**Kick-off: tracked bomb disposal robot**

Police and army disposal teams need a remotely driven tracked robot with an arm and cameras, so that nobody walks up to a suspect bag, parcel or car. They buy by framework tender. We plan on 100 robots a year at a factory cost of no more than €28,000 each, without the operator's station.

What the teams ask for:

- **Handling:** lift 8 kg anywhere within the arm's reach, ahead or to either side. Reach the floor, 1 m ahead of the vehicle, and 1.5 m high. Grip objects up to 180 mm wide and turn them.
- **Access:** pass along a 550 mm gangway. With the arm carried above it, the vehicle is at most 1,200 mm long.
- **Stairs:** climb public stairs of 35 degrees (175 mm risers, 250 mm treads) with the 8 kg load.
- **Speed:** 2 km/h on the flat.
- **Mass:** at most 65 kg, as two people load it into a van.
- **Energy:** 24 V, to suit the chargers in the vans, and 2 hours of mixed work per charge. The energy store is changed on site without tools.
- **Safety:** if the radio link drops, everything stops and stays where it is, including a raised load and a robot on a slope.
- **Sight:** the operator must see the surroundings, the way ahead and the grip without moving the arm to do so.
- **Environment:** rain, dust and grit.
- **Tools:** the teams' existing tool clamps grip an 18 mm round bar. Give them one on the arm.
- **Repair:** the buyers' own workshops replace a worn track with hand tools.

Disruptors, their firing circuits and the operator's station are outside this project. Processes and suppliers are open.

## Design

**What the stairs and the gangway fix**

A 175 by 250 mm stair has its nosings 305 mm apart along the slope. The track's flat run is 681 mm, so at least two nosings are always under it. The nose axle stands 180 mm high, above a 175 mm riser, so the belt meets the edge of the first step just below its foremost point. Driven flippers would also climb, but they add drives, mass and cost. I choose a fixed wedge track with a sprung tail. On its upper stop the tail props the robot at 20 degrees of rearing.

The gangway limits the width. The handles are the widest fixed points at 484 mm, and the belts' outer edges are only 218 mm from the middle. That makes sideways tipping the hardest load case. Outriggers would help, but they add mass, and they have to fold in because a gangway lacks the room.

**Driving the tracks**

With 8 kg aboard the robot weighs about 66 kg, and 35 degrees ask 66 × 9.81 × sin 35° = 371 N, or roughly 420 N with running losses. Each side has a 200 W motor with a 13:1 gearhead and a 2:1 chain: 0.58 × 13 × 2 × 0.76 = 11.4 Nm. On the drive wheel's 46.5 mm pitch radius that is 245 N a side, 490 N together. At 760 degrees a second the speed is 2.2 km/h.

The motors are 215 mm long and the hull is 246 mm wide, so they cannot lie end to end. They lie across it one behind the other, with chains of 36 and 50 links. Each chain runs between the two track plates in a laser-sintered PA12 case. Sintering makes its hollow keel and bosses in one piece without a mould.

A fully moulded toothed track needs its own corded carcass. Instead I buy an endless H-section timing belt, 154 teeth and 76 mm wide, and vulcanise a cleated tread onto it. One tread mould then serves 200 tracks a year. The frame fills the middle of the loop, so the wheels carry only 10.5 mm at each belt edge. That is the price of this layout. Holes in the wheel flanges let grit out of the grooves, and polyethylene shoes keep the belt's teeth off the plates.

**Reaching far from a short vehicle**

A fixed arm long enough for the job would pass the 1,200 mm length when carried low. I use a 340 mm lower arm and a forearm that telescopes by 300 mm. With the lower arm 45 degrees forward and the forearm level, the grip is 1.49 m from the turret's axis and about 1.15 m ahead of the tracks. Straight up it reaches 210 + 340 + 967 + 222 = 1,739 mm.

The slide is 25.4 mm square tube inside 38.1 mm tube, on acetal pads that stay 125 mm apart at full stroke. The payload hangs 647 mm beyond the front pads. It puts 51 Nm into the slide, or 27 MPa. Doubled for the hand's weight and tripled at the peg holes, that is 162 MPa, below the 240 MPa at which 6061-T6 yields. The pads then drag, an estimated 520 N with dust. The 40 W motor and Tr12×3 screw push 800 N.

**Joints that hold without power**

Ordinary planetary joints would need a brake on each axis. Single-start worms can hold by themselves but, with their gearheads, waste about two thirds of the motor's power. At 240 Nm and 6 degrees a second the shoulder delivers only 25 W, so an 80 W motor covers the loss.

- **Shoulder:** stretched ahead, the payload asks 8 × 9.81 × 1.43 = 112 Nm, and about 180 Nm with the arm's own weight. Stretched backwards over one side, with the turret slewed, it asks a few Nm more. The drive gives 0.143 × 130 × 40 × 0.33 = 245 Nm, rated at 240. Three 6 mm dowels on a 24 mm radius carry each arm bar. If one bar took the whole 300 Nm limit, each dowel would see 4.2 kN, or 147 MPa in shear.
- **Turret:** on a 10 degree cross slope the payload asks 8 × 9.81 × 1.49 × sin 10° = 20 Nm and the arm's own weight about 13 Nm more, against 40 Nm. A crossed roller ring takes the tilting moment in 15 mm of height. The worm set is the shoulder's, larger than the turret needs, because one bought set for both serves the cost aim.
- **Wrist pitch:** 8 × 9.81 × 0.222 = 17 Nm plus the hand, against 32 Nm from a smaller worm.
- **Wrist roll:** a load 100 mm off the axis asks 7.8 Nm, against 10 Nm. This planetary drive can be turned back, so it has a spring brake, which holds 0.05 × 375 = 19 Nm.

**Bending the elbow through 160 degrees**

A second large worm at the elbow would put its mass far out. A linear actuator can lie along the forearm, but on a plain crank it swings about 80 degrees either side of square, where only 17 % of the lever is left. Keeping 35 mm there would take a crank of about 200 mm. Two rockers and two push links cover the range with a 156 mm stroke and at least 35 mm of lever. The actuator's 5 kN gives 175 Nm. The payload takes 93 Nm, and about 130 Nm with the forearm.

The actuator's rear pin is a load cell. It shows the elbow's moment even at rest, which motor current cannot do on a self-locking screw. The controller needs it to limit reach before the robot tips.

**Gripping**

Two parallelogram fingers keep their pads parallel and open 200 mm. An M6 spindle pulls a bronze crosshead along two 8 mm rods, which take uneven jaw loads off the spindle. Needle and ball thrust bearings keep its force out of the small gearhead. With rubber at a friction of 0.5, 8 kg needs 79 N on the jaws.

**Seeing, and cables that survive it**

One zoom camera pans and tilts on a column, 553 mm up. Smaller cameras on the turret, the forearm and the wrist watch the way ahead, the arm's work and the grip. The first turns with the turret, so while the arm is slewed the column camera has to watch the way. The wrist camera sits behind the roll joint, so only the gripper motor's two wires need a slip ring. A coiled cord spans the telescope. Cables outside the hull mostly plug into sealed M12 sockets.

**Making 100 a year**

This volume does not repay casting patterns or press tools.

- The hull is laser-cut 5052 sheet, bent and welded. Its bends stay simple, and thicker decks take the threads.
- Track plates, arm bars and links are flat laser-cut profiles. The bars and links have reamed holes for their pins and bushes.
- The shoulder case, wrist gearbox and palm are milled from aluminium, with rounded pocket corners and bores open to the cutter.
- Shafts and pins are turned. Those of the shoulder and elbow are 42CrMo4.

Motors, worm sets, bearings, chains, cameras and radio are bought. So are two 12 V 10 Ah lead-acid blocks, joined as one pack. Lithium cells would be lighter, but the mass limit allows lead, and lead costs less.

**Building and repairing it**

The deck sockets' wiring goes in while both decks are open. Turret and shoulder follow as bench-built units, then the arm, the tracks, the pack with the rest of the hull's wiring, the camera column and the tail, and last the outer cables. The track frame slides on slots to tension the chain, and a key reaches its five mount screws through the outer plate.

To change a track, the workshop takes off the side cover, slackens the nose jack, removes the outer flanges and guides, and slides the belt off sideways. To change the pack, the operator undoes one plug and eight hand screws, lifts the lid and unplugs the pack.

**Check against the brief**

- **8 kg anywhere in reach:** missed. The joints carry it, but the robot would tip. With a quarter of the tipping load in reserve, 8 kg is estimated to go 1.3 m ahead and 0.95 m aside of the turret's axis, against 1.49 m of reach. The controller stops reach and slew at that reserve, but its software is still to be written. Before release it must be in place, and self-locking, motor-driven legs must fold out ahead and to both sides, so that 8 kg can go to the full 1.49 m with the same reserve. Their length has to be worked out; folded they must pass gangway and stairs, leave 1 m of floor reach ahead of them, and keep the robot within 1,200 mm and 65 kg.
- **Reach:** met: 1.74 m high, 1.15 m ahead with the forearm level, and about 1.05 m ahead on the floor.
- **Grip:** 200 mm opening and endless roll, met. Holding 8 kg by friction is to be tested.
- **Gangway and length:** met as drawn, at 484 mm over the handles and 1,040 mm with the tail, or about 1,120 mm with the gripper, which stands out ahead of the nose; to be checked again with the legs folded.
- **Stairs:** pull is sufficient without the legs, at 420 N of the 490 N. If they bring the robot to 65 kg, it asks about 465 N with the load. That leaves 5 % on estimated losses, so the pull is to be tested at that mass. Grip and balance are to be tested.
- **Speed:** met by calculation, 2.2 km/h.
- **Mass:** the design figure is 55 kg and a sum of the pieces comes nearer 58 kg. Both meet 65 kg, but the legs may add no more than about 7 kg; to be weighed with them.
- **24 V:** met by two 12 V blocks in series. Whether the vans' chargers suit lead-acid and the pack's plug is to be asked of the buyers.
- **Two hours:** to be tested. The pack's 240 Wh are rated over 20 hours; emptied in two, lead-acid gives about four fifths, so 0.8 × 240 / 2 = 96 W on average at best. Full track pull alone takes over 400 W, so long climbs shorten the time. If mixed work averages more than 96 W, the pack must grow or change to lithium cells.
- **Holding after link loss:** the contactor opens, and worms, screws and brakes are to hold. With 73 kg on 35 degrees each track brake needs 411 × 0.0465 / 2 / 26 = 0.37 Nm, which its supplier has to confirm. The worms hold while friction stays above about 0.08, and shaking can undercut that. To be tested on a slope with a raised load; if a worm creeps, its motor needs a brake.
- **Views:** the four cameras cover them by layout; blind spots behind the arm are to be tested.
- **18 mm tool bar, pack change without tools, track change with hand tools:** met, with the bar 46 mm long; the teams have yet to say whether their clamps fit on that.
- **Rain, dust and grit:** gaskets and shaft seals are in place; to be tested.
- **€28,000:** not costed; quotes for bought and made pieces must settle it before release. The shared worm set, lead-acid pack, bought belt and cut or milled parts serve it.

Other weak spots remain. At the motors' current limit each belt pulls 473 N, close to what its narrow edges are estimated to allow, so that limit must not rise. The roll motor is short for 10 Nm and needs its supplier's confirmation. The gripper reaches its full 200 N only at its motor's limit. The elbow linkage is unguarded, so hands must stay clear of it. A rigid cover would need a slot for the 18 mm crank sleeves, wide enough for a finger. The hazard stays open: a flexible cover that follows the sleeves has to be designed before release. Until then two signs warn of crushed hands, one on the right arm bar and one on top of the forearm, as cables cover the left bar. The handbook has the main switch turned off before anyone reaches in. The model still lacks this cover and the fold-out legs.

design.py (build123d, millimetres) builds the pieces and their assembly, and ends with product, the parts list, where each made piece names the folder of its shop programs. Its other words: bodies: what moves as one, the first standing still; joins: how the copies of a body hold; joints: a tree, each at 0 in the pose drawn; stops: copies that meet at the end of a range; loops: pins that close a linkage; couples: gears, screws, belts and cables; rolls: how it runs on the floor; springs: their two ends; order: each copy with the way it comes from, and how far; show: about six seconds of the product at work; along: threaded on before the wire is fixed; yearly: how many are made in a year; spec: the ratings, loads, sizes and flows of such a product; drives: what moves each axis; tools: tool points with their payload; harnesses: wires and cables with their ends, holds and runs, cut to length; tolerances: datums, sizes and fits that matter, by piece. Part 1 of 7:

FILE: design.py
"""Tracked bomb disposal robot: two wedge tracks, a seven-axis telescopic arm and a pan-tilt camera.

x is to the robot's right, y forward, z up; the origin is on the floor under the rear axle.
Side plates are drawn flat, with X forward, Y up and their thickness along Z.
On the forearm, u runs from the elbow to the wrist and v is up.
"""

import contextlib
import functools
import math

from build123d import *


# ---------------------------------------------------------------- stock and standards
T_FOIL, T_THIN, T_LID, T_HULL, T_SHEET, T_SIDE, T_PLATE, T_FRAME, T_TIP, T_BAR = 0.61, 1.52, 2.28, 2.66, 3.04, 3.42, 4.76, 6.35, 7.94, 9.53
TUBE, TUBE_WALL, SLIDE = 38.1, 3.18, 25.4  # square tubes of the forearm
TUBE_BORE, SLIDE_BORE = TUBE - 2 * TUBE_WALL, SLIDE - 2 * TUBE_WALL
LEAD_IN, SLIP, RUN, LOOSE = 0.4, 0.03, 0.05, 0.2  # chamfer; what comes off a shaft
PRESS, DRIVEN = 0.01, 0.03  # interference of a bearing ring against its shoulder (k5, N7), and of a pin or bush
SMA = 6.35  # 1/4-36 UNS
SHAFT_FLAT = 0.5
SEAL, SEAL_FREE = 1, 1.5  # closed-cell EPDM foam, adhesive-backed, in a recess that squeezes it by a third
PITCH = {2: 0.4, 3: 0.5, 4: 0.7, 5: 0.8, 6: 1, SMA: 0.706, 8: 1.25, 12: 1}  # M12 x 1 is the sockets' thread
CLEAR = {2: 2.4, 3: 3.4, 4: 4.5, 5: 5.5, 6: 6.6, 8: 9}
CAP_HEAD = {2: (3.8, 1.5), 3: (5.5, 2.5), 4: (7, 3), 5: (8.5, 4), 6: (10, 5), 8: (13, 6)}  # ISO 4762: across, key
BUTTON_HEAD = {3: (5.7, 2), 4: (7.6, 2.5), 5: (9.5, 3), 6: (10.5, 4), 8: (14, 5)}  # ISO 7380: across, key
SUNK_HEAD = 2.24  # ISO 10642: across, in diameters
BEARINGS = {"688": (8, 16, 5), "6001": (12, 28, 8), "6002": (15, 32, 9), "6005": (25, 47, 12), "6901": (12, 24, 6),
            "6902": (15, 28, 7), "6806": (30, 42, 7), "708": (8, 22, 7), "7003": (17, 35, 10)}  # bore, outside, width
KEYS = {8: (3, 3, 1.8), 10: (3, 3, 1.8), 12: (4, 4, 2.5), 15: (5, 5, 3), 18: (6, 6, 3.5), 25: (8, 7, 4)}  # DIN 6885 by shaft (on 8 as gear motors have it): wide, high, deep

# ---------------------------------------------------------------- tracks
TRACK_X = 180
BELT_PITCH, BELT_TEETH, BELT_WIDTH, BELT_BACK, BELT_CORD = 12.7, 154, 76, 2.8, 0.69  # ISO 5296 H; the back includes the tread's skin
BELT_TOOTH, TOOTH_BEVEL = (6.12, 4.45, 2.29), 0.5  # root, tip, height; the tips' radius is drawn as a bevel
CLEATS, CLEAT, CLEAT_CROWN, TREAD_SKIN = 44, (24, 17, 12.7), 0.7, 1  # root, tip, height
REAR_TEETH, ROAD_TEETH, NOSE_TEETH = 23, 22, 28  # of the belt, round each wheel; an H belt is rated for 14 and more
REAR_FLANGE, ROAD_FLANGE, NOSE_FLANGE = 108, 102, 127
ROAD_STEP, NOSE_Z = 227, 180
PLATE_OUT = 26  # from the middle of the track
PLATE_IN = PLATE_OUT - T_SIDE
PLATE_UNDER = BELT_CORD + BELT_TOOTH[2] + 7  # the plates' edge, inside the belt's pitch line
ARCH_R, ARCH_INSET, ARCH_TOPS, ARCH_BLEND = 50, 74, (38, 38, 45), 20
SHOE_T, SHOE_HEIGHT, SHOE_PROUD, SHOE_SCREW = 10, 19.5, 6.5, (24, 13.5)  # the screws: from the axle, above the sole
TOP_SHOE = 450  # up the top run from the rear axle
WHEEL_BOSS, WHEEL_WIDTH, WHEEL_BORE = 1.5, 13.5, 9
# A groove: the belt's teeth that it takes, its depth, the floor's width for one tooth, the flank's angle, the mouth's radius
DRIVE_GROOVE = dict(takes=1, deep=3.6, seat=3.8, flank=20, mouth=1.6)  # the flanks of ISO 5294 H, over a deeper root for grit
IDLER_GROOVE = dict(takes=2, deep=BELT_TOOTH[2], seat=5.4, flank=30, mouth=1.2)  # the teeth bear on its floor, so the cords keep to the pitch circle
GROOVE_ROOT, GRIT_HOLE = 2.5, 4  # radius; across, in the flange
IDLER_RIM, IDLER_WALL = 10, 2.5  # rim with its teeth, and web
FLANGE_SCREWS = [(-17, 0), (17, 0)]
AXLE_END = PLATE_OUT + WHEEL_BORE - 0.5
TUBE_SPIGOT, CUP_SPIGOT, CUP_PCD, CUP_D, CUP_FLANGE, HOUSING_D = 34, 40, 50, 58, 8.5, 38
GUIDE_Y, GUIDE_Z = 66, (32, 80)
NOSE_GUIDE_Y, NOSE_GUIDE_Z = 700, (183, 197)
SPACERS, SPACER_D = [(610, 93), (344, 118), (344, 145), (628, 187)], 12
MOUNTS, REAR_MOUNT = [(275, 128), (340, 69), (535, 69), (600, 69)], {-1: (155, 65), 1: (96, 79)}
KEY_SLOT = 8  # in the outer plate, for a 6 mm key in each mount's screw
PLATE_WINDOWS = [((256, 322), (54, 110)), ((362, 424), (56, 140)), ((440, 520), (94, 152)), ((536, 594), (90, 164)), ((622, 690), (108, 170))]
COVER_AT, COVER = (635, 147), (188, 52)
HANDLE_AT, HANDLE_SPAN, HANDLE_OUT, HANDLE_D, HANDLE_BEND, FERRULE_FLOOR = (434, 147), 116, 30, 8, 12, 2
JACK_ANGLE, JACK_BLOCK, JACK_LENGTH, JACK_TAB, JACK_TRAVEL = 12, 80, 100, 12, 6
CHAIN_PITCH, CHAIN_LINKS, MOTOR_TEETH, AXLE_TEETH, CHAIN_T = 9.525, {-1: 36, 1: 50}, 10, 20, -6  # ANSI 35
CHAIN_TAKE_UP, CHAIN_ROOM, CHAIN_WALL = (-1, 4), 5.3, 1.5  # the track frame slides back so far on its mounts
CHAIN_SLACK, CASE_SOLE = 6, 4  # room for the lower strand to sag; it is set to 2 % of its span
MOTOR_Z, MOTOR_D, MOTOR_LENGTH, MOTOR_PCD, MOTOR_SHAFT = 92, 63, 215, 50, 68
MOTOR_SHAFT_D = 12 - SLIP  # f7: it slides into its outboard bearing, so nothing is pressed through the gearhead
MOTOR_FLANGE, MOTOR_FLANGE_T, MOTOR_FLANGE_PCD, MOTOR_NOSE = 92, 8, 80, 32

# ---------------------------------------------------------------- hull
HULL_X, HULL_REAR, HULL_STEP, HULL_FRONT = 123, -30, 380, 700  # step and front
HULL_Z, HULL_TOP, DECK_Z, HULL_BEND = 45, 158, 93, 4
FLOOR_Z, WALL_TOP, WALL_LOW = HULL_Z + T_HULL, HULL_TOP - T_FRAME, DECK_Z - T_FRAME
MOUNT_LENGTH = TRACK_X - PLATE_OUT - HULL_X
GASKET, GASKET_FREE, PAD_FREE = 1.5, 2.2, 18  # closed-cell foam, squeezed by a third
LID_Z = HULL_TOP + GASKET
HOOD_X, HOOD_Y, HOOD_TOP, HOOD_FLANGE, HOOD_BEND = 97, (-12, 146), 195, 17, 2.5
HOOD_SCREWS = [(x, y) for x in (-84, 84) for y in (HOOD_Y[0] - 11, HOOD_Y[1] + 11)]
BATTERY, BATTERY_AT = (98, 151, 95), (14, 278)
HATCH, LID = (199, 168), (219, 196)
LID_SCREWS = [(x, y) for x in (-104, 0, 104) for y in (-91, 12, 91) if x or abs(y) > HATCH[1] / 2]
TRAY_HEIGHT, TRAY_BEND, PAD_T, LID_PAD_Y = 22, 1.6, 3, 20
LINER, LINER_FREE = 2.5, 3.5  # foam that takes up the batteries' tolerance
BATTERY_Z = FLOOR_Z + T_THIN + PAD_T
SWITCH_AT, SWITCH, BEZEL = (98, 110), (22, 30), (38, 48, 5)
SWITCH_WALL, SWITCH_RELIEF = 2.5, (32, 42)  # the rear panel is milled thin from inside, for the switch's catches
LABEL_AT, LABEL = (-78, 125), (86, 47)
AUDIO_AT, AUDIO_D, AUDIO_HEIGHT, AUDIO_SCREWS = (41, 52), 36, 50, [(-10, 0), (10, 0)]  # from the middle of the lid
SOCKET_X = -106
DECK_SOCKETS = {"column": (SOCKET_X, 176), "audio": (-SOCKET_X, 168), "arm": (SOCKET_X, 232), "elbow": (SOCKET_X, 260),
                "arm camera": (SOCKET_X, 288), "drive camera": (SOCKET_X, 316), "shoulder": (SOCKET_X, 344)}
SOCKET_MOUTH, SOCKET_WALL, SOCKET_TAIL, SOCKET_HOLE = 13, 7, 12, 12.2  # IEC 61076-2-101, M12, for walls up to 7
COAX_AT, BREATHER_AT = (32, 140), (98, 134)
BOARD_T, STANDOFF = 1.6, 6  # the boards and all that follows in the hull
DRIVER, DRIVER_AT, DRIVER_HOLES = (150, 62), (0, 26), [(x, 26) for x in (-70, -35, 35, 70)] + [(x, -26) for x in (-70, 0, 70)]
CONTROLLER, CONTROLLER_AT, CONTROLLER_HOLES = (176, 88), (0, 62), [(x, y) for x in (-83, 83) for y in (-39, 22)] + [(0, 22)]
CONTROLLER_PORTS = {"column": -76, "arm": -57, "elbow": -39, "arm camera": -25, "drive camera": -13, "shoulder": 1, "turret": 18.5, "radio": 34, "link": 53, "audio": 73}
PORT_PEGS = {"arm": (-2.35, 2.35), "elbow": (0,), "shoulder": (-2.35, 2.35), "turret": (-2.35, 2.35), "link": (-5.35, 5.35)}  # Micro-Fit 3.0
RADIO, RADIO_AT, RADIO_HOLES = (64, 44, 16), (12, 118), [(-24, 0), (24, 0)]
TIE_MOUNTS = [(206, 116), (262, 108), (318, 100), (470, 66), (620, 66)]
DECK_TIES, DECK_TIE_Y, COAX_TIE = {"link": 53, "switch": 22, "supply": -22, "radio": -55}, 84, (-30, 136)
FUSE_AT, FUSE_HOLES, FUSE_TAB = (40, 170), [(-22, 0), (22, 0)], (24, 14)

# ---------------------------------------------------------------- rear frame, antenna and tail
POST_X, POST_Y, POST_D, RAIL_Z = 110, (0, 95), 12.7, 401
FOOT_T, FOOT_SCREWS, CUP_HEIGHT, CUP_FLOOR = 11, (-19, 114), 24, 3
POST_Z = HULL_TOP + FOOT_T + CUP_FLOOR
ANTENNA_AT, ANTENNA_Z, ANTENNA_D, ANTENNA_LENGTH = (139, 30), 373, 22, 422
TAIL_AT, TAIL_LENGTH, TAIL_ANGLE, TAIL_HEEL, TAIL_HALF, TAIL_ARM_R = (-80, 73), 90, 203, 25, 31, 9
TAIL_LIFT, TAIL_PIN = 25, 8  # lifted so far, it stands on its stop and props the robot at 20 degrees
TAIL_BLOCK, TAIL_LUG, TAIL_SCREWS, TAIL_BLANK, TAIL_SHAFT, TAIL_SPACER = 34, 10, (105, 143), (-46, 113), 10, 22
ROLLER_D, ROLLER_WIDTH = 34, 12
COIL_R, COIL_WIRE, COIL_PITCH, COIL_TURNS, COIL_START, COIL_LEGS = 11.5, 2.8, 2.9, 6, 7.2, (50, 96)

# ---------------------------------------------------------------- turret and shoulder
TURRET_Y, SHOULDER_OFFSET, SHOULDER_Z = 517, 63, 210
WORM = dict(module=2.5, teeth=40, pitch_d=29, thread=22, width=20, centres=64.7)
WRIST_WORM = dict(module=1.5, teeth=30, pitch_d=18, thread=11, width=14, centres=31.6)
BACKLASH, WHEEL_RIM = 0.12, 1.3  # in modules; the rim is the addendum beside a worm wheel's throat
SHIM = 0.5  # picked from 0.1 to 1 so that the worm has no end float
WHEEL_RECESS, WHEEL_WEB = 80, 1  # across; its floor above the wheel's middle
WORM_SEAT, WORM_END, WORM_BOX = 40, 54, 22  # from the worm's middle
WORM_SCREWS = [(a, b) for a in (-17.5, 17.5) for b in (-17.5, 17.5)]
TURRET_MOTOR, SHOULDER_MOTOR = 108, 140  # long
RING, RING_INNER_PCD, RING_OUTER_PCD, BASE_T = (55, 120, 15), 65, 105, 6  # crossed roller ring RU85
RING_Z = DECK_Z + BASE_T
DECK_HOLE = (-62, 103, 452, 682)
BASE_SCREWS = [(x, y) for x in (-71, 112) for y in (-74, 100, 174)] + [(20, -74), (20, 174)]  # from the turret axis
HANGER_SCREWS = [(x, y) for x in (-29, 29) for y in (-46, 46)]
HANGER_DOWELS = [(29, -32), (29, 32)]  # with the ring's seat they hold the worm's centre distance to 0.04
SHOULDER_FOOT = WORM["centres"] + WORM_BOX
TABLE_TOP = SHOULDER_Z - SHOULDER_FOOT
CASE_R, CASE_HALF, CASE_ROOM, CASE_BORE, CASE_PCD, CASE_LID = 64, 30, 16, 110, 119, 4
CASE_SCREWS, CASE_DOWELS = [(x, y) for x in (-38, 38) for y in (-44, 0, 44)], [(-38, -22), (38, 22)]
HUB_SPIGOT, HUB_PCD = 34, 48
ARM_DOWEL, HUB_DOWELS = 6, 3  # dowels carry the arm's forces in shear, and its screws only clamp
TURRET_RANGE, TURRET_STOP_R, TURRET_PIN, TURRET_LUG = (-90, 90), 73, 10, 12
SHOULDER_RANGE, WHEEL_DOWEL, WHEEL_DOWEL_R, WHEEL_DOWEL_ANGLES, STOP_GROOVE = (45, 165), 8, 34, (22.5, 202.5), (10, 8)
DRIVE_CAMERA_AT, DRIVE_CAMERA_D, CAMERA_POST_AT, CAMERA_POST_TOP = (-104, 18, 237), 38, (-95, 18), 209  # from the turret axis

# ---------------------------------------------------------------- arm
LOWER_ARM, LOWER_ANGLE, FORE_ANGLE = 340, 115, 48
BAR_X, BAR_WIDTH = 43, 38
CROSS_AT, CROSS_SCREWS = 160, (-10, 10)
CRANK_R, CRANK_ANGLE, ROCKER_AT, ROCKER, PUSH_LINK, ACTUATOR_AT = 50, 165, (40, 10), 100, 95, (390, 18)
ELBOW_PIN, CRANK_PIN, LINK_PIN = 16, 12, 10
LINK_BUSH = 5  # long; its wall is 1
ROCKER_X = TUBE / 2 + 0.25
PUSH_X = ROCKER_X + LINK_BUSH + LOOSE
ACTUATOR_BODY, ACTUATOR_ROD = 234, 216
ACTUATOR_EYE = 37.5  # wide: it has end play between the cheeks on the narrowest stock tube
BEAM_V, BEAM_U, HEAD_R, HEAD_CHEEK = 56, (80, 437), 36, 8
HEAD_SCREWS, CHEEK_SCREWS, LUG_U, LUG_SCREWS, PEG_U = (94, 120), (364, 426), (202, 302), (-10, 10), 252
CHEEK_DOWEL_V, HEAD_DOWEL, HEAD_DOWEL_U, KEEPER_AT = -10, 8, sum(HEAD_SCREWS) / 2, (-15, 0)  # the keeper: from the load pin
CHEEK_DOWELS = [(u, CHEEK_DOWEL_V) for u in CHEEK_SCREWS]
EYE_AT, HEAD_BLANK_U, BEAM_TAG, BEAM_TAGS = (0, 218), 28, (22, 20), [(-6, 152), (-6, 192)]
COLLAR_U, COUPLER_U, ARM_CAMERA_U, ARM_CAMERA_X, ARM_CAMERA_D = 172, 300, 404, -70, 48
SIGN, SIGN_T, SIGN_U, SIGN_ALONG = 30, 0.5, 111, 245  # square; on the forearm, and along the right arm bar
TELE_X, OUTER_U, STROKE, EXTENDED, WIPER = 70, (54, 560), 300, 35, 3
SLIDE_GEAR, GEAR_U, GEAR_BORE, GEAR_FLOOR, IDLER_PIN = dict(module=1, teeth=19, width=8), 62, 8, 68.5, 5
THRUST_U, BLOCK_U, NUT_FLANGE = (68, 76), (89, 96), 3  # the bearing; where its block ends in the box and in the tube
SLIDE_MOTOR_U, SLIDE_MOTOR, SLIDE_MOTOR_D, SMALL_MOTOR_PCD = 73, 100, 26, 20
SLIDE_U = (BLOCK_U[1] + NUT_FLANGE + EXTENDED, OUTER_U[1] + WIPER + 1 + EXTENDED)
PAD, PAD_PEG, PAD_PEGS, PAD_LEAD_IN, PAD_SHIM = (22, 33), 6, (-9, 9), 0.6, 0.61
REAR_PAD_U, FRONT_PAD_U = SLIDE_U[0] + 18, OUTER_U[1] - 18  # 125 apart at full stroke
STOP_PAD_U = FRONT_PAD_U - PAD[1] - STROKE + EXTENDED
CAP_T, CAP_SEAT, CAP_SCREWS = 7, 4, [(x, v) for x in (-12.7, TUBE + 12.7) for v in (-12.7, 12.7)]
BLOCK_SCREW_U, DRAIN_U, OILER_U = 84, BLOCK_U[1] + 2, 514
TUBE_SCREWS, BOX_SCREWS = ([(-x, BLOCK_SCREW_U), (x, BLOCK_SCREW_U)] for x in (7, 9))
CORD_AT, CORD_U, CORD_R, CORD_D, CORD_TURNS = (42, 5), (266, 490), 12, 5.8, 14.5
GUIDE_U, GUIDE_RING, GUIDE_FOOT = (252, 352), 12, (3, 28)
BOX_U, BOX_WALL, BOX_SOCKET_V = (OUTER_U[0], 198), 2.5, -8
BAY_U, BAY_RIM, BAY_SOCKET = (70, 221), -43.5, (94, -31)  # the board's bay under the motor
BOX_SEAL_U, BOX_SIDE_SCREWS, BOX_VENT_U = BLOCK_U[0] + 13, [(72, -12.7), (72, 12.7)], 92
BOX_BLANKS = [(x, BOX_U[1] - SOCKET_WALL / 2) for x in (-11, 11)]
BOX_LID_SCREWS = [(x, u) for x in (-13, 13) for u in (BAY_U[0] + 4, BAY_U[1] - 4)]
ARM_BOARD, ARM_BOARD_U, ARM_BOARD_HOLES = (108, 29), 157, [(-39, -7), (-39, 7), (49, -9), (49, 9)]

# ---------------------------------------------------------------- wrist and gripper
WRIST_U, WRIST_V, WRIST_ANGLE, ROLL_ANGLE = 702, 21, -120, -45  # v from the telescope's axis
GEARBOX_U, GEARBOX_V, GEARBOX_SIDE, GEARBOX_ROOM, GEARBOX_BORE = (SLIDE_U[1] + 6, 754), (-29.5, 48.5), 16, 10, 50
WORM_V = WRIST_V - WRIST_WORM["centres"]
WRIST_SEAT, WRIST_WEB, GEARBOX_SOCKET_V, SIDE_SOCKET = 15, WRIST_U - 29, 29, (620, 26)  # seat and web
WRIST_RANGE, WRIST_STOP_R, WRIST_PIN = (-125, 90), 20, 6
PITCH_HEAD, PITCH_CAN = (26, 44), (32, 23)  # gearhead and motor: across, long
GEARBOX_WALL, GREASE_AT, GEARBOX_BLANK = 2.75, (0, WRIST_U + 5), (-13, WRIST_U - 4)
GEARBOX_SCREWS = [(x, v) for x in (-15.2, 15.2) for v in (-25.5, 44.5)]
SIDE_COVER_U, MOTOR_PLATE_SCREWS = 664, [(0, 39.5), (-12.5, 6)]
SIDE_SCREWS = [(WRIST_U + a, WRIST_V + b) for a in (-22, 22) for b in (-22, 22)]
NOSE_SCREWS = [(x, v) for x in (-14.5, 11.5) for v in (-24, 3)] + [(0, 44)]
DRUM_R, DRUM_HALF, DRUM_BACK, DRUM_WEB = 42, 25, -34, (-16, -10)
DRUM_SCREWS = [(y, z) for y in (-27, 27) for z in (-12, 12)]
ROLL_BEARINGS, SLIP_RING, ROLL_CAP_SCREWS = (17, 35), (-4, 7), [(a, b) for a in (-20, 20) for b in (-20, 20)]
PALM_Z, PALM_T, PALM_SCREWS = 76, 9, [(x, y) for x in (-12, 12) for y in (-14, 14)]
GRIP_MOTOR, GRIP_FACE, GRIP_THREAD, GRIP_COLLAR, GRIP_BEARING, PALM_TOP = 67, 84, 6, 2.5, (12, 4.5), 93.5
GUIDE_ROD, GUIDE_RODS = (8, 75), [(0, -17.5), (0, 17.5)]
YOKE, YOKE_RECESS, BUFFER = (17, 48, 7.5), 3, (12, 25)
KNUCKLE, KNUCKLE_STEP, FINGER, FINGER_BOW = (32, 102), (16, -12), 100, (8, 40)
FINGER_SHUT, FINGER_OPEN, LEVER, PULL_LINK, CROSSHEAD_X, FINGER_PIN = -10, 56, 20, 24, 13, 5
FINGER_Y = T_TIP / 2 + LOOSE
FINGER_OUT = FINGER_Y + T_SHEET
GRIP_Z, JAW, JAW_AT, JAW_SCREWS = 222, (28, 26), 20, [(-7, 0), (7, 0)]  # the jaws
WRIST_CAMERA, WRIST_CAMERA_X = (34, 44, 48), -52

# ---------------------------------------------------------------- camera column
COLUMN_AT, COLUMN_D, COLUMN_Z = (-147, 136), (50, 60, 70), (281, 388, 424, 452)
COLUMN_SEAM, COLUMN_BORE = 297, 42
CLAMP_Z, CLAMP_SCREWS = (330, 387), (342, 374)
PAN_ANGLE, TILT_ANGLE, PAN_PCD, PAN_OUT_PCD, PAN_SEAT = 153, -15, 49.5, 23, 413
BAR_Z, TILT_Z, FORK_HALF, FORK_R, FORK_T, FORK_PCD, FORK_FLOOR = 477, 553, 36, 22, 12, 38, 3
SADDLE_SPIGOT, SADDLE_SCREWS, COLLAR_SCREW_Z = 40, (-13, 13), 447
TILT_PITCH, TILT_BELT, TILT_BACK, TILT_CORD = 5, 240, 1.7, 0.57  # ISO 13050 H5M: pitch, length; its back and its cords above a pulley's rim
TILT_TEETH, PULLEY_WIDTH, BELT_ROOM_R = (17, 18), 8, 16  # on the motor, on the camera
TILT_SCREWS, TILT_TAKE_UP, TILT_RECESS, TILT_WALL = [(0, -8), (0, 8)], 0.5, (26, 10), 1.5  # the motor slides so far each way to tension the belt
PULLEY_Z = (FORK_FLOOR + FORK_T - PULLEY_WIDTH) / 2  # the cheek's floor and its cover guide the belt
CAMERA_HALF, CAMERA_Y, CAMERA_Z = 27, (-40, 60), (-30, 31)
CAMERA_LID_SCREWS = [(x, y) for x in (-23, 23) for y in (CAMERA_Y[0] + 4, CAMERA_Y[1] - 4)]
WINDOW, WINDOW_Z, WINDOW_SCREWS = (36, 30, 2), -7, [(x, z) for x in (-22.5, 22.5) for z in (-25, -2, 17)]
TRUNNION_SCREWS = [(-10, 0), (10, 0)]
LAMP_BODY, LAMP_Y, LAMP_X, LAMP_D, LAMP_SCREWS = (68, 34), (-6, 62), 14.5, 24, [(-12, 4), (12, 4)]


# ================================================================ geometry
X, Y, Z = Vector(1, 0, 0), Vector(0, 1, 0), Vector(0, 0, 1)
ORIGIN = [(0, 0)]
ABOVE = (Align.CENTER, Align.CENTER, Align.MIN)
CUT = Mode.SUBTRACT


def polar(r, angle, centre=(0, 0)):
    return centre[0] + r * math.cos(math.radians(angle)), centre[1] + r * math.sin(math.radians(angle))


def heading(a, b):
    return math.degrees(math.atan2(b[1] - a[1], b[0] - a[0]))


def bolt_circle(d, count, first=0, centre=(0, 0)):
    return [polar(d / 2, first + 360 * k / count, centre) for k in range(count)]


def moved(points, by):
    return [(a + by[0], b + by[1]) for a, b in points]


def knee(a, ra, b, rb):
    """The point ra from a and rb from b, left of the line from a to b."""
    d = math.dist(a, b)
    return polar(ra, heading(a, b) + math.degrees(math.acos((ra * ra + d * d - rb * rb) / (2 * ra * d))), a)


def wrap(circles):
    """A band round circles (x, y, r), anticlockwise: each circle with the angle at which the band meets it, and its lap."""
    leave = [heading(a, b) - math.degrees(math.acos((a[2] - b[2]) / math.dist(a[:2], b[:2]))) for a, b in zip(circles, circles[1:] + circles[:1])]
    return [(c, leave[k - 1], (leave[k] - leave[k - 1] + 1e-6) % 360 - 1e-6) for k, c in enumerate(circles)]


def stations(circles):
    """How far along the band each circle is met; last, the band's length."""
    run = [0]
    for (c, _, lap), d in zip(wrap(circles), circles[1:] + circles[:1]):
        run.append(run[-1] + c[2] * math.radians(lap) + math.sqrt(math.dist(c[:2], d[:2]) ** 2 - (c[2] - d[2]) ** 2))
    return run


def on_band(circles, s):
    """The place s along the band, with X pointing outward."""
    start, (c, angle, lap) = [pair for pair in zip(stations(circles), wrap(circles)) if pair[0] <= s][-1]
    turned = min(math.degrees((s - start) / c[2]), lap)
    return Pos(*polar(c[2], angle + turned, c)) * Rot(0, 0, angle + turned) * Pos(0, s - start - c[2] * math.radians(turned))


def phases(circles, pitch, first=0):
    """The angle of a tooth gap on each wheel of a toothed band whose first tooth lies so far along it."""
    return [angle - math.degrees((s - first) % pitch / c[2]) for s, (c, angle, _) in zip(stations(circles), wrap(circles))]


def taut(circles_at, length, y):
    """The circles, with the adjustable one moved until the band has its length."""
    for _ in range(30):
        y -= (stations(circles_at(y))[-1] - length) / 2
    return circles_at(y)


def pitch_r(teeth, pitch=BELT_PITCH):
    return teeth * pitch / math.tau


def rim_r(teeth):
    return pitch_r(teeth) - BELT_CORD


def low_wheel(y, teeth):
    return y, rim_r(teeth) + BELT_BACK + CLEAT[2], pitch_r(teeth)


def lead_angle(gear):
    return math.degrees(math.asin(gear["module"] / gear["pitch_d"])) if "pitch_d" in gear else 0


def wheel_r(gear):
    return gear["module"] * gear["teeth"] / 2 / math.cos(math.radians(lead_angle(gear)))


def lead(gear):
    return math.pi * gear["module"] / math.cos(math.radians(lead_angle(gear)))


def elbow_knee(included):
    """Where rocker, push link and actuator meet, for the angle between the arms."""
    return knee(ROCKER_AT, ROCKER, polar(CRANK_R, CRANK_ANGLE - 180 - included), PUSH_LINK)


def lever_end(swing):
    return polar(LEVER, 180 - swing + (FINGER_SHUT + FINGER_OPEN) / 2, KNUCKLE)


def crosshead_z(swing):
    return lever_end(swing)[1] + math.sqrt(PULL_LINK ** 2 - (lever_end(swing)[0] - CROSSHEAD_X) ** 2)


LOW_WHEELS = [low_wheel(0, REAR_TEETH)] + [low_wheel(k * ROAD_STEP, ROAD_TEETH) for k in (1, 2, 3)]
WHEELS = taut(lambda y: LOW_WHEELS + [(y, NOSE_Z, pitch_r(NOSE_TEETH))], BELT_TEETH * BELT_PITCH, 4 * ROAD_STEP)
REAR, *ROADS, NOSE = [c[:2] for c in WHEELS]
CHAINS = {s: taut(lambda y: [(*REAR, pitch_r(AXLE_TEETH, CHAIN_PITCH)), (y, MOTOR_Z, pitch_r(MOTOR_TEETH, CHAIN_PITCH))], n * CHAIN_PITCH, ROAD_STEP)
          for s, n in CHAIN_LINKS.items()}
MOTOR_AT = {s: circles[1][:2] for s, circles in CHAINS.items()}
FIRST_ROLLER = {s: math.radians(phases(WHEELS, BELT_PITCH)[0] - wrap(c)[0][1]) * c[0][2] % CHAIN_PITCH for s, c in CHAINS.items()}
ARCHES = list(zip((GUIDE_Y - 24, ROAD_STEP, 2 * ROAD_STEP), (y for y, _ in ROADS), ARCH_TOPS))
PLATE_FOOT = REAR[1] - pitch_r(REAR_TEETH) + PLATE_UNDER
SOLE_Z, TOE_Z, TOE_R = PLATE_FOOT - SHOE_PROUD, PLATE_FOOT + ARCH_BLEND, ARCH_BLEND + SHOE_PROUD
TOE = ARCH_INSET - math.sqrt((ARCH_R + ARCH_BLEND) ** 2 - (TOE_Z - ARCH_TOPS[0] + ARCH_R) ** 2)  # from a road wheel to where its arch begins
RAMP_LENGTH = math.sqrt(math.dist(ROADS[2], NOSE) ** 2 - (pitch_r(NOSE_TEETH) - pitch_r(ROAD_TEETH)) ** 2)


def on_ramp(along, inside):
    """The point so far up the nose ramp from the front road wheel, and so far inside the rail's sole."""
    outward = wrap(WHEELS)[4][1]
    return polar(along, outward + 90, polar(ROADS[2][1] - SOLE_Z - inside, outward, ROADS[2]))


SHOE_SCREWS = [(s * SHOE_SCREW[0], SOLE_Z + SHOE_SCREW[1]) for s in (-1, 1)]
RAMP_SCREWS = moved(SHOE_SCREWS[:1], (ROADS[2][0], 0)) + [on_ramp(a, SHOE_SCREW[1]) for a in (SHOE_SCREW[0], RAMP_LENGTH / 2, RAMP_LENGTH - SHOE_SCREW[0])]
SHOES = [Pos(y, 0) for y, _ in ROADS[:2]] + [Pos(*REAR) * Rot(0, 0, wrap(WHEELS)[0][1] + 90) * Pos(-TOP_SHOE, -REAR[1])]
SLIDER_SCREWS = [tuple((shoe * Pos(*p)).position)[:2] for shoe in SHOES for p in SHOE_SCREWS] + RAMP_SCREWS
JACK_AT = polar(-JACK_BLOCK, JACK_ANGLE, NOSE)
COVER_SCREWS = [(k * (COVER[0] / 2 - 6), j * (COVER[1] / 2 - 5)) for k in (-1, 0, 1) for j in (-1, 1)]
HANDLE_ENDS = [(-HANDLE_SPAN / 2, 0), (HANDLE_SPAN / 2, 0)]
ROLLER_AT = polar(TAIL_LENGTH, TAIL_ANGLE, TAIL_AT)
TAIL_STOPS = [polar(TAIL_ARM_R + TAIL_PIN / 2, angle + side, polar(-TAIL_HEEL, angle, TAIL_AT)) for angle, side in ((TAIL_ANGLE, -90), (TAIL_ANGLE - TAIL_LIFT, 90))]
INCLUDED, ELBOW_RANGE = 180 - LOWER_ANGLE + FORE_ANGLE, (20, 180)
CRANK_AT, KNEE_AT = polar(CRANK_R, CRANK_ANGLE - 180 - INCLUDED), elbow_knee(INCLUDED)
ACTUATOR_SHUT, ACTUATOR_NOW, ACTUATOR_OPEN = [math.dist(elbow_knee(a), ACTUATOR_AT) for a in (ELBOW_RANGE[0], INCLUDED, ELBOW_RANGE[1])]
TIP_AT = polar(FINGER, 90 - FINGER_SHUT, KNUCKLE)
GRIP_TRAVEL = crosshead_z(FINGER_OPEN) - crosshead_z(FINGER_SHUT)
CLAMP_POST = (-POST_X, POST_Y[1])
CLAMP_REACH, CLAMP_ANGLE = math.dist(COLUMN_AT, CLAMP_POST), heading(COLUMN_AT, CLAMP_POST)


# ================================================================ features
PIECES, FEATURES = {}, []
ALU, SHEET_ALU, STAINLESS, STAINLESS_SHEET = "aluminium 6061-T6", "aluminium 5052-H32", "stainless steel 303", "stainless steel 304"
STEEL, BRONZE, ACETAL = "alloy steel 42CrMo4", "phosphor bronze", "acetal (POM)"
SLIDING = "HDPE"
OLIVE, BLACK, BRIGHT, DARK_STEEL = "#4b4f47 paint", "#1c1d22 anodised aluminium", "stainless steel", "blackened steel"
PLASTIC, YELLOW, RUBBER = "black plastic", "#f0c419 plastic", "#3d3c37 rubber"


def piece(name, **entry):
    """Lists the piece, builds it once, and keeps its holes and turned profile on it as .features for the programs."""
    def listed(make):
        @functools.cache
        def build():
            FEATURES.clear()
            part = make()
            part.features = list(FEATURES)
            if "grams" in entry and threads(part):
                entry["threads"] = threads(part)
            return part
        PIECES[name] = (entry, build)
        build.name, build.entry = name, entry
        return build
    return listed


def threads(part):
    """The tapped holes and studs of a bought piece."""
    return [{"male": f["kind"] == "stud", "d": f["d"], "pitch": PITCH[f["d"]], "from": list(f["at"]), "to": list(f["at"] - f["out"] * f["depth"])}
            for f in part.features if f["kind"] in ("tap", "stud")]


def made(name, material, finish):
    return piece(name, folder=name.lower().replace(" ", "_"), material=material, finish=finish)


def bought(name, what, grams, finish=PLASTIC, material="steel", **more):
    return piece(name, bought=what, grams=grams, finish=finish, material=material, **more)


def spot(normal, level, p):
    """The point p of a face square to an axis; p holds the two other coordinates, in the order x, y, z."""
    return Vector(level, *p) if normal.X else Vector(p[0], level, p[1]) if normal.Y else Vector(*p, level)


def face(axis, level):
    """A sketch plane with the same coordinates as spot()."""
    return Plane.YZ.offset(level) if axis.X else Plane.XZ.offset(-level) if axis.Y else Plane.XY.offset(level)


def rounded(circles, grow=0):
    """The sketch inside a band round circles; a radius of 0 is a corner."""
    laps, edges = wrap([(x, y, r + grow) for x, y, r in circles]), []
    for (c, angle, lap), (d, next_angle, _) in zip(laps, laps[1:] + laps[:1]):
        if c[2] and lap > 1e-3:
            edges.append(Edge.make_three_point_arc(*(polar(c[2], angle + lap * f, c) for f in (0, 0.5, 1))))
        edges.append(Edge.make_line(polar(c[2], angle + lap, c), polar(d[2], next_angle, d)))
    return Face(Wire(edges))


def blend(sketch, radius, near):
    """Rounds the corner of the sketch nearest to each point."""
    fillet([sketch.vertices().sort_by_distance((*p, 0))[0] for p in near], radius)


def block(xs, ys, zs, r=0, along=Z, mode=Mode.ADD):
    """A box between limits, with the edges along one axis rounded."""
    run, a, b = (xs, ys, zs) if along.X else (ys, xs, zs) if along.Y else (zs, xs, ys)
    with BuildSketch(face(along, run[0])) as outline:
        with Locations((sum(a) / 2, sum(b) / 2)):
            RectangleRounded(a[1] - a[0], b[1] - b[0], r) if r else Rectangle(a[1] - a[0], b[1] - b[0])
    extrude(outline.sketch, run[1] - run[0], dir=along, mode=mode)


def span(width, middle=0):
    return middle - width / 2, middle + width / 2


def boss(axis, run, points, d, mode=Mode.ADD):
    """Cylinders along an axis, between two levels."""
    with Locations(*[Plane(spot(axis, run[0], p), z_dir=axis) for p in points]):
        Cylinder(d / 2, run[1] - run[0], align=ABOVE, mode=mode)


def hexagon(run, flats, mode=Mode.ADD):
    with BuildSketch(Plane.XY.offset(run[0])) as outline:
        RegularPolygon(flats / 2, 6, major_radius=False)
    extrude(outline.sketch, run[1] - run[0], mode=mode)


def turned(outside, inside=None, edge=LEAD_IN):
    """A stepped round body about Z. Each side reads z, d, z, d, ... z upward; outside corners get a lead-in."""
    def stairs(row):
        return [(row[k] / 2, row[k + j]) for k in range(1, len(row), 2) for j in (-1, 1)]
    corners, points = stairs(outside) + stairs(inside or (outside[0], 0, outside[-1]))[::-1], []
    for a, b, c in zip(corners[-1:] + corners, corners, corners[1:] + corners[:1]):
        convex = (b[0] - a[0]) * (c[1] - b[1]) > (b[1] - a[1]) * (c[0] - b[0])
        if edge and convex and b[0] and min(math.dist(a, b), math.dist(b, c)) > 3 * edge:
            points += [polar(edge, heading(b, a), b), polar(edge, heading(b, c), b)]
        else:
            points.append(b)
    spun(points)


def spun(points):
    """A body of revolution about Z through points (r, z)."""
    FEATURES.append(dict(kind="profile", points=points))
    with BuildSketch(Plane.XZ) as half:
        Polygon(*points, align=None)
    revolve(half.sketch, Axis.Z)


def hole(kind, normal, level, points, section, **sizes):
    """Cuts the half section (r, depth) into the face at each point."""
    cutter = Solid.revolve(Face(Wire.make_polygon([(r, 0, -depth) for r, depth in [(0, 0), *section]])), 360, Axis.Z)
    mouths = [spot(normal, level, p) for p in points]
    FEATURES.extend(dict(kind=kind, at=mouth, out=normal, **sizes) for mouth in mouths)
    with Locations(*[Plane(mouth, z_dir=normal) for mouth in mouths]):
        add(cutter, mode=CUT)


def drilled(normal, level, points, d, depth, blind=False, kind="drill"):
    hole(kind, normal, level, points, [(d / 2, 0), (d / 2, depth), (0, depth + 0.3 * d * blind)], d=d, depth=depth, blind=blind)


def reamed(normal, level, points, d, depth, blind=False):
    drilled(normal, level, points, d, depth, blind, "ream")


def tapped(normal, level, points, m, depth, blind=False):
    """A thread at its major diameter; a blind one has its core hole three pitches deeper."""
    core, floor = m - PITCH[m], depth + 3 * PITCH[m]
    end = [(core / 2, depth), (core / 2, floor), (0, floor + 0.3 * core)] if blind else [(0, depth)]
    hole("tap", normal, level, points, [(m / 2, 0), (m / 2, depth), *end], d=m, depth=depth, blind=blind)


def countersunk(normal, level, points, m, depth, under=0):
    r, head = CLEAR[m] / 2, SUNK_HEAD * m / 2 + under
    hole("drill", normal, level, points, [(head, 0), (r, head - r), (r, depth), (0, depth)], d=2 * r, depth=depth, blind=False, sink=2 * head)


def counterbored(normal, level, points, m, depth, sunk):
    drilled(normal, level, points, CLEAR[m], depth)
    d = CAP_HEAD[m][0] + 1
    hole("flat", normal, level, points, [(d / 2, 0), (d / 2, sunk), (0, sunk)], d=d, depth=sunk, blind=True)


def seat(normal, level, points, d, depth):
    """A bored seat, H7, with a flat floor and a lead-in."""
    hole("bore", normal, level, points, [(d / 2 + LEAD_IN, 0), (d / 2, LEAD_IN), (d / 2, depth), (0, depth)], d=d, depth=depth, blind=True)


def line_bore(normal, level, points, d, depth):
    """A bore right through, H7, with a lead-in at each end."""
    section = [(d / 2 + LEAD_IN, 0), (d / 2, LEAD_IN), (d / 2, depth - LEAD_IN), (d / 2 + LEAD_IN, depth), (0, depth)]
    hole("bore", normal, level, points, section, d=d, depth=depth, blind=False)


def stud(run, m):
    """A male thread on the Z axis."""
    boss(Z, run, ORIGIN, m)
    FEATURES.append(dict(kind="stud", at=Vector(0, 0, run[1]), out=Z, d=m, depth=run[1] - run[0]))


def keyway(d, run, twin=False):
    """The keyway of a hub on the Z axis, toward +X; its twin lies opposite."""
    wide, high, deep = KEYS[d]
    reach = d / 2 + high - deep + 0.2
    FEATURES.append(dict(kind="twin keyway" if twin else "keyway", w=wide, to=reach, run=run))
    block((-reach * twin, reach), span(wide), run, mode=CUT)


def d_bore(d, run):
    """A broached bore on the Z axis for a motor shaft whose flat is toward -X."""
    r, flat = (d + RUN) / 2, (d + RUN) / 2 - SHAFT_FLAT
    FEATURES.append(dict(kind="d bore", r=r, flat=flat, run=run))
    with BuildSketch(Plane.XY.offset(run[0])) as outline:
        Circle(r)
        with Locations((-flat - r, 0)):
            Rectangle(2 * r, 2 * r, mode=CUT)
    extrude(outline.sketch, run[1] - run[0], mode=CUT)


def keyseat(d, z, length, side=1):
    """The round-ended seat, P9, of a key in a shaft on the Z axis, toward +X or -X."""
    wide, _, deep = KEYS[d]
    with BuildSketch(face(X, side * (d / 2 - deep))) as outline:
        with Locations((0, z)):
            SlotOverall(length, wide - 2 * PRESS, rotation=90)
    extrude(outline.sketch, side * d, mode=CUT)


def motor_shaft(d, length):
    """The output shaft of a gear motor, from inside its nose, with a flat toward +X."""
    with BuildPart() as p:
        turned((-6, d, length))
        block((d / 2 - SHAFT_FLAT, d), span(d), (2, length), mode=CUT)
    return p.part


def motor_can(d, length, shaft, screws=(), m=3):
    """The case of a round gear motor behind its face at z = 0."""
    turned((-length, d - 2, -length + 8, d - 0.6, -0.45 * length, d, 0), (-length, 0, -6, shaft + 0.1, 0))
    if screws:
        tapped(Z, 0, screws, m, 2 * m, blind=True)


def worm_thread(gear):
    """Cuts a right-hand 20 degree thread about Z; at z = 0 its groove faces +X."""
    m, r, step = gear["module"], gear["pitch_d"] / 2, lead(gear)
    flank = [(r + h, step / 4 + h * math.tan(math.radians(20))) for h in (-1.25 * m, 1.1 * m)]
    groove = Face(Wire.make_polygon([(x, 0, z) for x, z in flank] + [(x, 0, -z) for x, z in flank[::-1]]))
    turn = Solid.sweep(groove, Wire([Edge.make_helix(step, step, r)]), is_frenet=True)
    count = math.ceil(gear["thread"] / step + 0.5)
    for k in range(-count, count):
        add(turn.moved(Pos(0, 0, k * step)), mode=CUT, clean=False)

def wheel_teeth(gear, addendum=1):
    """The involute teeth of a spur gear or worm wheel about Z; in the middle plane a tooth points along +X."""
    m, count, width, helix = gear["module"], gear["teeth"], gear["width"], math.radians(lead_angle(gear))
    r, pressure = wheel_r(gear), math.atan(math.tan(math.radians(20)) / math.cos(helix))
    base, twist = r * math.cos(pressure), math.degrees(width * math.tan(helix) / r)

    def half(radius):
        roll = math.acos(min(base / radius, 1))
        return math.degrees(math.pi / 2 / count - BACKLASH * m / 2 / r + math.tan(pressure) - pressure - math.tan(roll) + roll)
    radii, edges = [r + m * h for h in (-1.25, -0.9, -0.45, 0, 0.5, addendum)], []
    for k in range(count):
        middle = 360 * k / count - twist / 2
        up, down = ([Vector(*polar(q, middle + s * half(q))) for q in radii] for s in (-1, 1))
        edges += [Edge.make_spline(up), Edge.make_line(up[-1], down[-1]), Edge.make_spline(down[::-1]),
                  Edge.make_line(down[0], polar(radii[0], middle + 360 / count - half(radii[0])))]
    section = Face(Wire(edges))
    teeth = Solid.extrude_linear_with_rotation(section, (0, 0, 0), (0, 0, width), twist) if twist else Solid.extrude(section, (0, 0, width))
    add(teeth.moved(Pos(0, 0, -width / 2)))


def throated_teeth(gear):
    """The rim of a worm wheel, which wraps round its worm."""
    # The gear maker cuts the flanks with a hob of the worm's form, for line contact; they are drawn as helical ones
    wheel_teeth(gear, WHEEL_RIM)
    with BuildSketch(Plane.XZ.rotated((0, 0, 180 / gear["teeth"]))) as throat:
        with Locations((gear["centres"], 0)):
            Circle(gear["pitch_d"] / 2 - gear["module"])
    revolve(throat.sketch, Axis.Z, mode=CUT)


# ================================================================ standard parts
SCREW_NAMES = {"Cap": "ISO4762", "Button": "ISO7380", "Sunk": "ISO10642", "Set": "ISO4026", "Hex": "ISO4017"}
CLIPS = {4: (9, 0.7), 8: (16, 1)}  # DIN 6799 by groove: outside, thickness
WASHERS = {4: (4.3, 9, 0.8), 8: (8.4, 16, 1.6)}  # ISO 7089: bore, outside, thickness
SPECIAL_BEARINGS = {"6806": ("sealed thin ball bearing", 24), "708": ("angular contact ball bearing", 12), "7003": ("angular contact ball bearing", 38)}


@functools.cache
def make_screw(kind, m, length):
    with BuildPart() as p:
        shank = [(0, -length), (0.4 * m, -length), (m / 2, 0.1 * m - length)]
        if kind == "Cap":
            r, key = CAP_HEAD[m][0] / 2, CAP_HEAD[m][1]
            spun(shank + [(m / 2, 0), (r, 0), (r, 0.9 * m), (0.9 * r, m), (0, m)])
            hexagon((0.45 * m, m), key, CUT)
        elif kind == "Button":
            r, key = BUTTON_HEAD[m][0] / 2, BUTTON_HEAD[m][1]
            spun(shank + [(m / 2, 0), (r, 0), (r, 0.08 * m), (0.9 * r, 0.22 * m), (0.48 * r, 0.55 * m), (0, 0.55 * m)])
            hexagon((0.2 * m, m), key, CUT)
        elif kind == "Sunk":
            spun(shank + [(m / 2, (1 - SUNK_HEAD) * m / 2), (SUNK_HEAD * m / 2, 0), (0, 0)])
            hexagon((-0.44 * m, 0), BUTTON_HEAD[m][1], CUT)
        else:
            spun(shank + [(m / 2, 0), (0, 0)])
            hexagon((-0.45 * m, 0), m / 2, CUT) if kind == "Set" else hexagon((0, 0.66 * m), CAP_HEAD[m][0])
    return p.part


@functools.cache
def make_bearing(size, ring):
    bore, outside, width = BEARINGS[size]
    race = bore + 0.32 * (outside - bore)
    with BuildPart() as p:
        if ring == "inner":
            turned((0, race, 0.3 * width, race - 1.2, 0.7 * width, race, width), (0, bore, width), 0.3)
        else:  # with the balls, which run in the inner ring's groove, and the two recessed seals
            rim = outside - 0.3 * (outside - bore)
            turned((0, outside, width), (0, rim, 0.4, race + 0.1, 0.3 * width + SLIP, race - 1.1, 0.7 * width - SLIP, race + 0.1, width - 0.4, rim, width), 0.3)
    return p.part


@functools.cache
def make_key(d, length, form):
    with BuildPart() as p:
        with BuildSketch(Plane.YZ):
            SlotOverall(length, KEYS[d][0], rotation=90) if form == "A" else Rectangle(KEYS[d][0], length)
        extrude(amount=KEYS[d][1])
    return p.part


@functools.cache
def make_clip(groove):
    outside, thick = CLIPS[groove]
    with BuildPart() as p:
        with BuildSketch():
            Circle(outside / 2)
            Circle(groove / 2, mode=CUT)
            Rectangle(outside, 0.8 * groove, align=(Align.MIN, Align.CENTER), mode=CUT)
        extrude(amount=thick)
    return p.part


@functools.cache
def make_washer(m):
    bore, outside, thick = WASHERS[m]
    with BuildPart() as p:
        turned((0, outside, thick), (0, bore, thick), 0)
    return p.part


@functools.cache
def make_dowel(d, length):
    return dowel(d, length)


def dowel(d, length):
    with BuildPart() as p:
        turned((0, d, length))
    return p.part


# ================================================================ hull
@made("Hull tub", SHEET_ALU, OLIVE)
def make_hull_tub():
    with BuildPart() as p:
        with BuildSketch(face(Y, HULL_REAR + T_FRAME)):
            with Locations((0, WALL_TOP)):
                RectangleRounded(2 * HULL_X, 2 * (WALL_TOP - HULL_Z), HULL_BEND + T_HULL)
                RectangleRounded(2 * (HULL_X - T_HULL), 2 * (WALL_TOP - FLOOR_Z), HULL_BEND, mode=CUT)
                Rectangle(3 * HULL_X, WALL_TOP, align=(Align.CENTER, Align.MIN), mode=CUT)
        extrude(amount=HULL_FRONT - HULL_REAR - T_FRAME - T_PLATE, dir=Y)
        block(span(3 * HULL_X), (HULL_STEP, HULL_FRONT), (WALL_LOW, HULL_TOP), mode=CUT)
        for s, motor in MOTOR_AT.items():
            drilled(X * s, s * HULL_X, [motor], MOTOR_D + 1, T_HULL)
            drilled(X * s, s * HULL_X, bolt_circle(MOTOR_FLANGE_PCD, 4, 45, motor), 5.4, T_HULL)  # M4 clinch nuts
        drilled(-X, -HULL_X, moved(RADIO_HOLES, RADIO_AT), CLEAR[4], T_HULL)
        drilled(X, HULL_X, [COAX_AT], 6.5, T_HULL)  # SMA bulkhead
        drilled(-Z, HULL_Z, moved(DRIVER_HOLES, DRIVER_AT), 4.2, T_HULL)  # M3 clinch standoffs
    return p.part


@made("Rear panel", SHEET_ALU, OLIVE)
def make_rear_panel():
    with BuildPart() as p:
        block(span(2 * HULL_X), (HULL_Z, WALL_TOP), (0, T_FRAME))
        block(span(SWITCH[0], SWITCH_AT[0]), span(SWITCH[1], SWITCH_AT[1]), (0, T_FRAME), mode=CUT)
        block(span(SWITCH_RELIEF[0], SWITCH_AT[0]), span(SWITCH_RELIEF[1], SWITCH_AT[1]), (0, T_FRAME - SWITCH_WALL), 5, mode=CUT)
        tapped(Z, T_FRAME, [(0, z) for z in TAIL_SCREWS], 6, T_FRAME)
    return p.part


@made("Front panel", SHEET_ALU, OLIVE)
def make_front_panel():
    with BuildPart() as p:
        block(span(2 * HULL_X), (HULL_Z, WALL_LOW), (0, T_PLATE))
    return p.part


@made("Step panel", SHEET_ALU, OLIVE)
def make_step_panel():
    with BuildPart() as p:
        block(span(2 * (HULL_X - T_HULL)), (WALL_LOW, WALL_TOP), (0, T_PLATE))
        tapped(Z, T_PLATE, [BREATHER_AT], 12, T_PLATE)
    return p.part


@made("Front deck", SHEET_ALU, OLIVE)
def make_front_deck():
    with BuildPart() as p:
        block(span(2 * HULL_X), (HULL_STEP, HULL_FRONT), (0, T_FRAME))
        block(DECK_HOLE[:2], DECK_HOLE[2:], (0, T_FRAME), 5, mode=CUT)
        tapped(Z, T_FRAME, moved(BASE_SCREWS, (0, TURRET_Y)), 6, T_FRAME)
    return p.part


@made("Top deck", SHEET_ALU, OLIVE)
def make_top_deck():
    eave, through = 1.5, (0, T_FRAME)
    with BuildPart() as p:
        block(span(2 * (HULL_X + eave)), (HULL_REAR, HULL_STEP + eave), through, 2)
        block(span(HATCH[0], BATTERY_AT[0]), span(HATCH[1], BATTERY_AT[1]), through, 3, mode=CUT)
        block(span(152), (HOOD_Y[0] + 4, 62), through, 3, mode=CUT)  # way in for the driver
        block(span(180), (HOOD_Y[1] - 40, HOOD_Y[1] - 4), through, 8, mode=CUT)  # cable slot
        drilled(Z, T_FRAME, moved(CONTROLLER_HOLES, CONTROLLER_AT), 4.2, T_FRAME)  # M3 clinch standoffs
        drilled(Z, T_FRAME, moved(FUSE_HOLES, FUSE_AT), CLEAR[4], T_FRAME)
        tapped(Z, T_FRAME, HOOD_SCREWS + moved(LID_SCREWS, BATTERY_AT), 4, T_FRAME)
        tapped(Z, T_FRAME, [(s * POST_X, y) for s in (-1, 1) for y in FOOT_SCREWS], 5, T_FRAME)
        drilled(Z, T_FRAME, list(DECK_SOCKETS.values()), SOCKET_HOLE, T_FRAME)
    return p.part


@made("Track mount", ALU, OLIVE)
def make_track_mount():
    with BuildPart() as p:
        turned((0, 22, MOUNT_LENGTH))
        tapped(Z, MOUNT_LENGTH, ORIGIN, 8, 19, blind=True)
    return p.part


@made("Hood", SHEET_ALU, OLIVE)
def make_hood():
    corner, high, (y0, y1) = HOOD_BEND + T_LID, HOOD_TOP - LID_Z, HOOD_Y
    with BuildPart() as p:
        with BuildSketch(Plane.YZ) as hat:
            near = [(y0 - HOOD_FLANGE, T_LID), (y0, T_LID), (y0, high), (y1, high), (y1, T_LID), (y1 + HOOD_FLANGE, T_LID)]
            far = [(y0 - HOOD_FLANGE, 0), (y0 + T_LID, 0), (y0 + T_LID, high - T_LID), (y1 - T_LID, high - T_LID), (y1 - T_LID, 0), (y1 + HOOD_FLANGE, 0)]
            Polygon(*far, *near[::-1], align=None)
            blend(hat, corner, [near[2], near[3], far[1], far[4]])
            blend(hat, HOOD_BEND, [near[1], near[4], far[2], far[3]])
        extrude(amount=HOOD_X - corner, both=True)
        with BuildSketch(face(Y, y0 + corner)):
            RectangleRounded(2 * HOOD_X, 2 * high, corner)
            RectangleRounded(2 * (HOOD_X - T_LID), 2 * (high - T_LID), HOOD_BEND, mode=CUT)
            Rectangle(3 * HOOD_X, 2 * high, align=(Align.CENTER, Align.MAX), mode=CUT)
        extrude(amount=y1 - y0 - 2 * corner, dir=Y)
        for s in (-1, 1):  # the side walls run on and close the corners
            block(span(T_LID, s * (HOOD_X - T_LID / 2)), HOOD_Y, (0, high - corner - 1))
        drilled(Z, T_LID, HOOD_SCREWS, CLEAR[4], T_LID)
    return p.part


@made("Hood gasket", "foam", "dark grey foam")
def make_hood_gasket():
    with BuildPart() as p:
        block(span(2 * HOOD_X + 4), (HOOD_Y[0] - HOOD_FLANGE, HOOD_Y[1] + HOOD_FLANGE), (0, GASKET_FREE), 3)
        block(span(2 * HOOD_X - 12), (HOOD_Y[0] + 3, HOOD_Y[1] - 3), (0, GASKET_FREE), 3, mode=CUT)
        drilled(Z, GASKET_FREE, HOOD_SCREWS, CLEAR[4], GASKET_FREE)
    return p.part


@made("Battery lid", SHEET_ALU, OLIVE)
def make_battery_lid():
    with BuildPart() as p:
        block(span(LID[0]), span(LID[1]), (0, T_LID), 6)
        drilled(Z, T_LID, LID_SCREWS + moved(AUDIO_SCREWS, AUDIO_AT), CLEAR[4], T_LID)
    return p.part


@made("Lid gasket", "foam", "dark grey foam")
def make_lid_gasket():
    with BuildPart() as p:
        block(span(LID[0]), span(LID[1]), (0, GASKET_FREE), 6)
        block(span(HATCH[0]), span(HATCH[1]), (0, GASKET_FREE), 3, mode=CUT)
        drilled(Z, GASKET_FREE, LID_SCREWS, CLEAR[4], GASKET_FREE)
    return p.part


TRAY = (2 * (BATTERY[0] + LINER + T_THIN), BATTERY[1] + 2 * (LINER + T_THIN))


@made("Battery tray", SHEET_ALU, OLIVE)
def make_battery_tray():
    corner = TRAY_BEND + T_THIN
    with BuildPart() as p:
        for plane, wide, long in ((Plane.XZ, *TRAY), (Plane.YZ, *TRAY[::-1])):
            with BuildSketch(plane):
                with Locations((0, TRAY_HEIGHT)):
                    RectangleRounded(wide, 2 * TRAY_HEIGHT, corner)
                    RectangleRounded(wide - 2 * T_THIN, 2 * (TRAY_HEIGHT - T_THIN), TRAY_BEND, mode=CUT)
                    Rectangle(2 * wide, 2 * TRAY_HEIGHT, align=(Align.CENTER, Align.MIN), mode=CUT)
            extrude(amount=long / 2 - corner, both=True)
    return p.part


@made("Battery mat", "rubber EPDM", "black rubber")
def make_battery_mat():
    with BuildPart() as p:
        block(span(2 * BATTERY[0] - 6), span(BATTERY[1] - 6), (0, PAD_T), 5)
    return p.part


@made("Battery pad", "foam", "dark grey foam")
def make_battery_pad():
    with BuildPart() as p:
        block(span(160), span(18), (0, PAD_FREE), 5)
    return p.part


@made("Tray liner", "foam", "dark grey foam")
def make_tray_liner():
    with BuildPart() as p:
        block(span(130), span(14), (0, LINER_FREE), 3)
    return p.part


@made("Rating plate", SHEET_ALU, "aluminium")
def make_rating_plate():
    with BuildPart() as p:
        block(span(LABEL[0]), span(LABEL[1]), (0, T_FOIL), 2)
    return p.part


@made("Switch bezel", "ABS", "#d9dbd6 plastic")
def make_switch_bezel():
    with BuildPart() as p:
        block(span(BEZEL[0]), span(BEZEL[1]), (0, BEZEL[2]), 3)
        block(span(SWITCH[0] + 4), span(SWITCH[1] + 4), (0, BEZEL[2]), 1, mode=CUT)
    return p.part


# ================================================================ electrics
def board(size, holes, pegs=()):
    with BuildPart() as p:
        block(span(size[0]), span(size[1]), (0, BOARD_T))
        drilled(Z, BOARD_T, holes, 3.2, BOARD_T)
        if pegs:
            drilled(Z, BOARD_T, pegs, 3, BOARD_T)
    return p.part


@made("Driver board", "FR4", "green")
def make_driver_board():
    return board(DRIVER, DRIVER_HOLES)


@made("Controller board", "FR4", "green")
def make_controller_board():
    return board(CONTROLLER, CONTROLLER_HOLES, [(CONTROLLER_PORTS[name] + x, CONTROLLER[1] / 2 - 4.6) for name, pegs in PORT_PEGS.items() for x in pegs])


@made("Arm board", "FR4", "green")
def make_arm_board():
    return board(ARM_BOARD, ARM_BOARD_HOLES)


PACK_SOCKET_AT, PACK_SOCKET = (74, -46), (20, 16, 10)  # its mouth, from the middle of the pack


@bought("Battery", "sealed lead-acid battery pack 24 V 10 Ah, two bonded 12 V blocks 151 x 98 x 95, with 40 A fuse link and XT60 socket", 6400, "dark grey plastic", "ABS")
def make_battery():  # it is lifted out to be charged, so it never gasses in the shut hull
    (x, y), (wide, long, high) = PACK_SOCKET_AT, PACK_SOCKET
    with BuildPart() as p:
        for s in (-1, 1):
            block(span(BATTERY[0], s * BATTERY[0] / 2), span(BATTERY[1]), (0, BATTERY[2]), 4)
        block(span(wide, x), (y, y + long), (BATTERY[2], BATTERY[2] + high))
    return p.part


@bought("Lid screw", "captive knurled panel screw M4 x 10, slotted", 4, PLASTIC, STAINLESS)
def make_lid_screw():  # turned by hand, without thread locker
    with BuildPart() as p:
        turned((0, 11, 9), edge=0.8)
        block(span(11), span(1.2), (7.5, 9), mode=CUT)
        stud((-10, 0), 4)
    return p.part
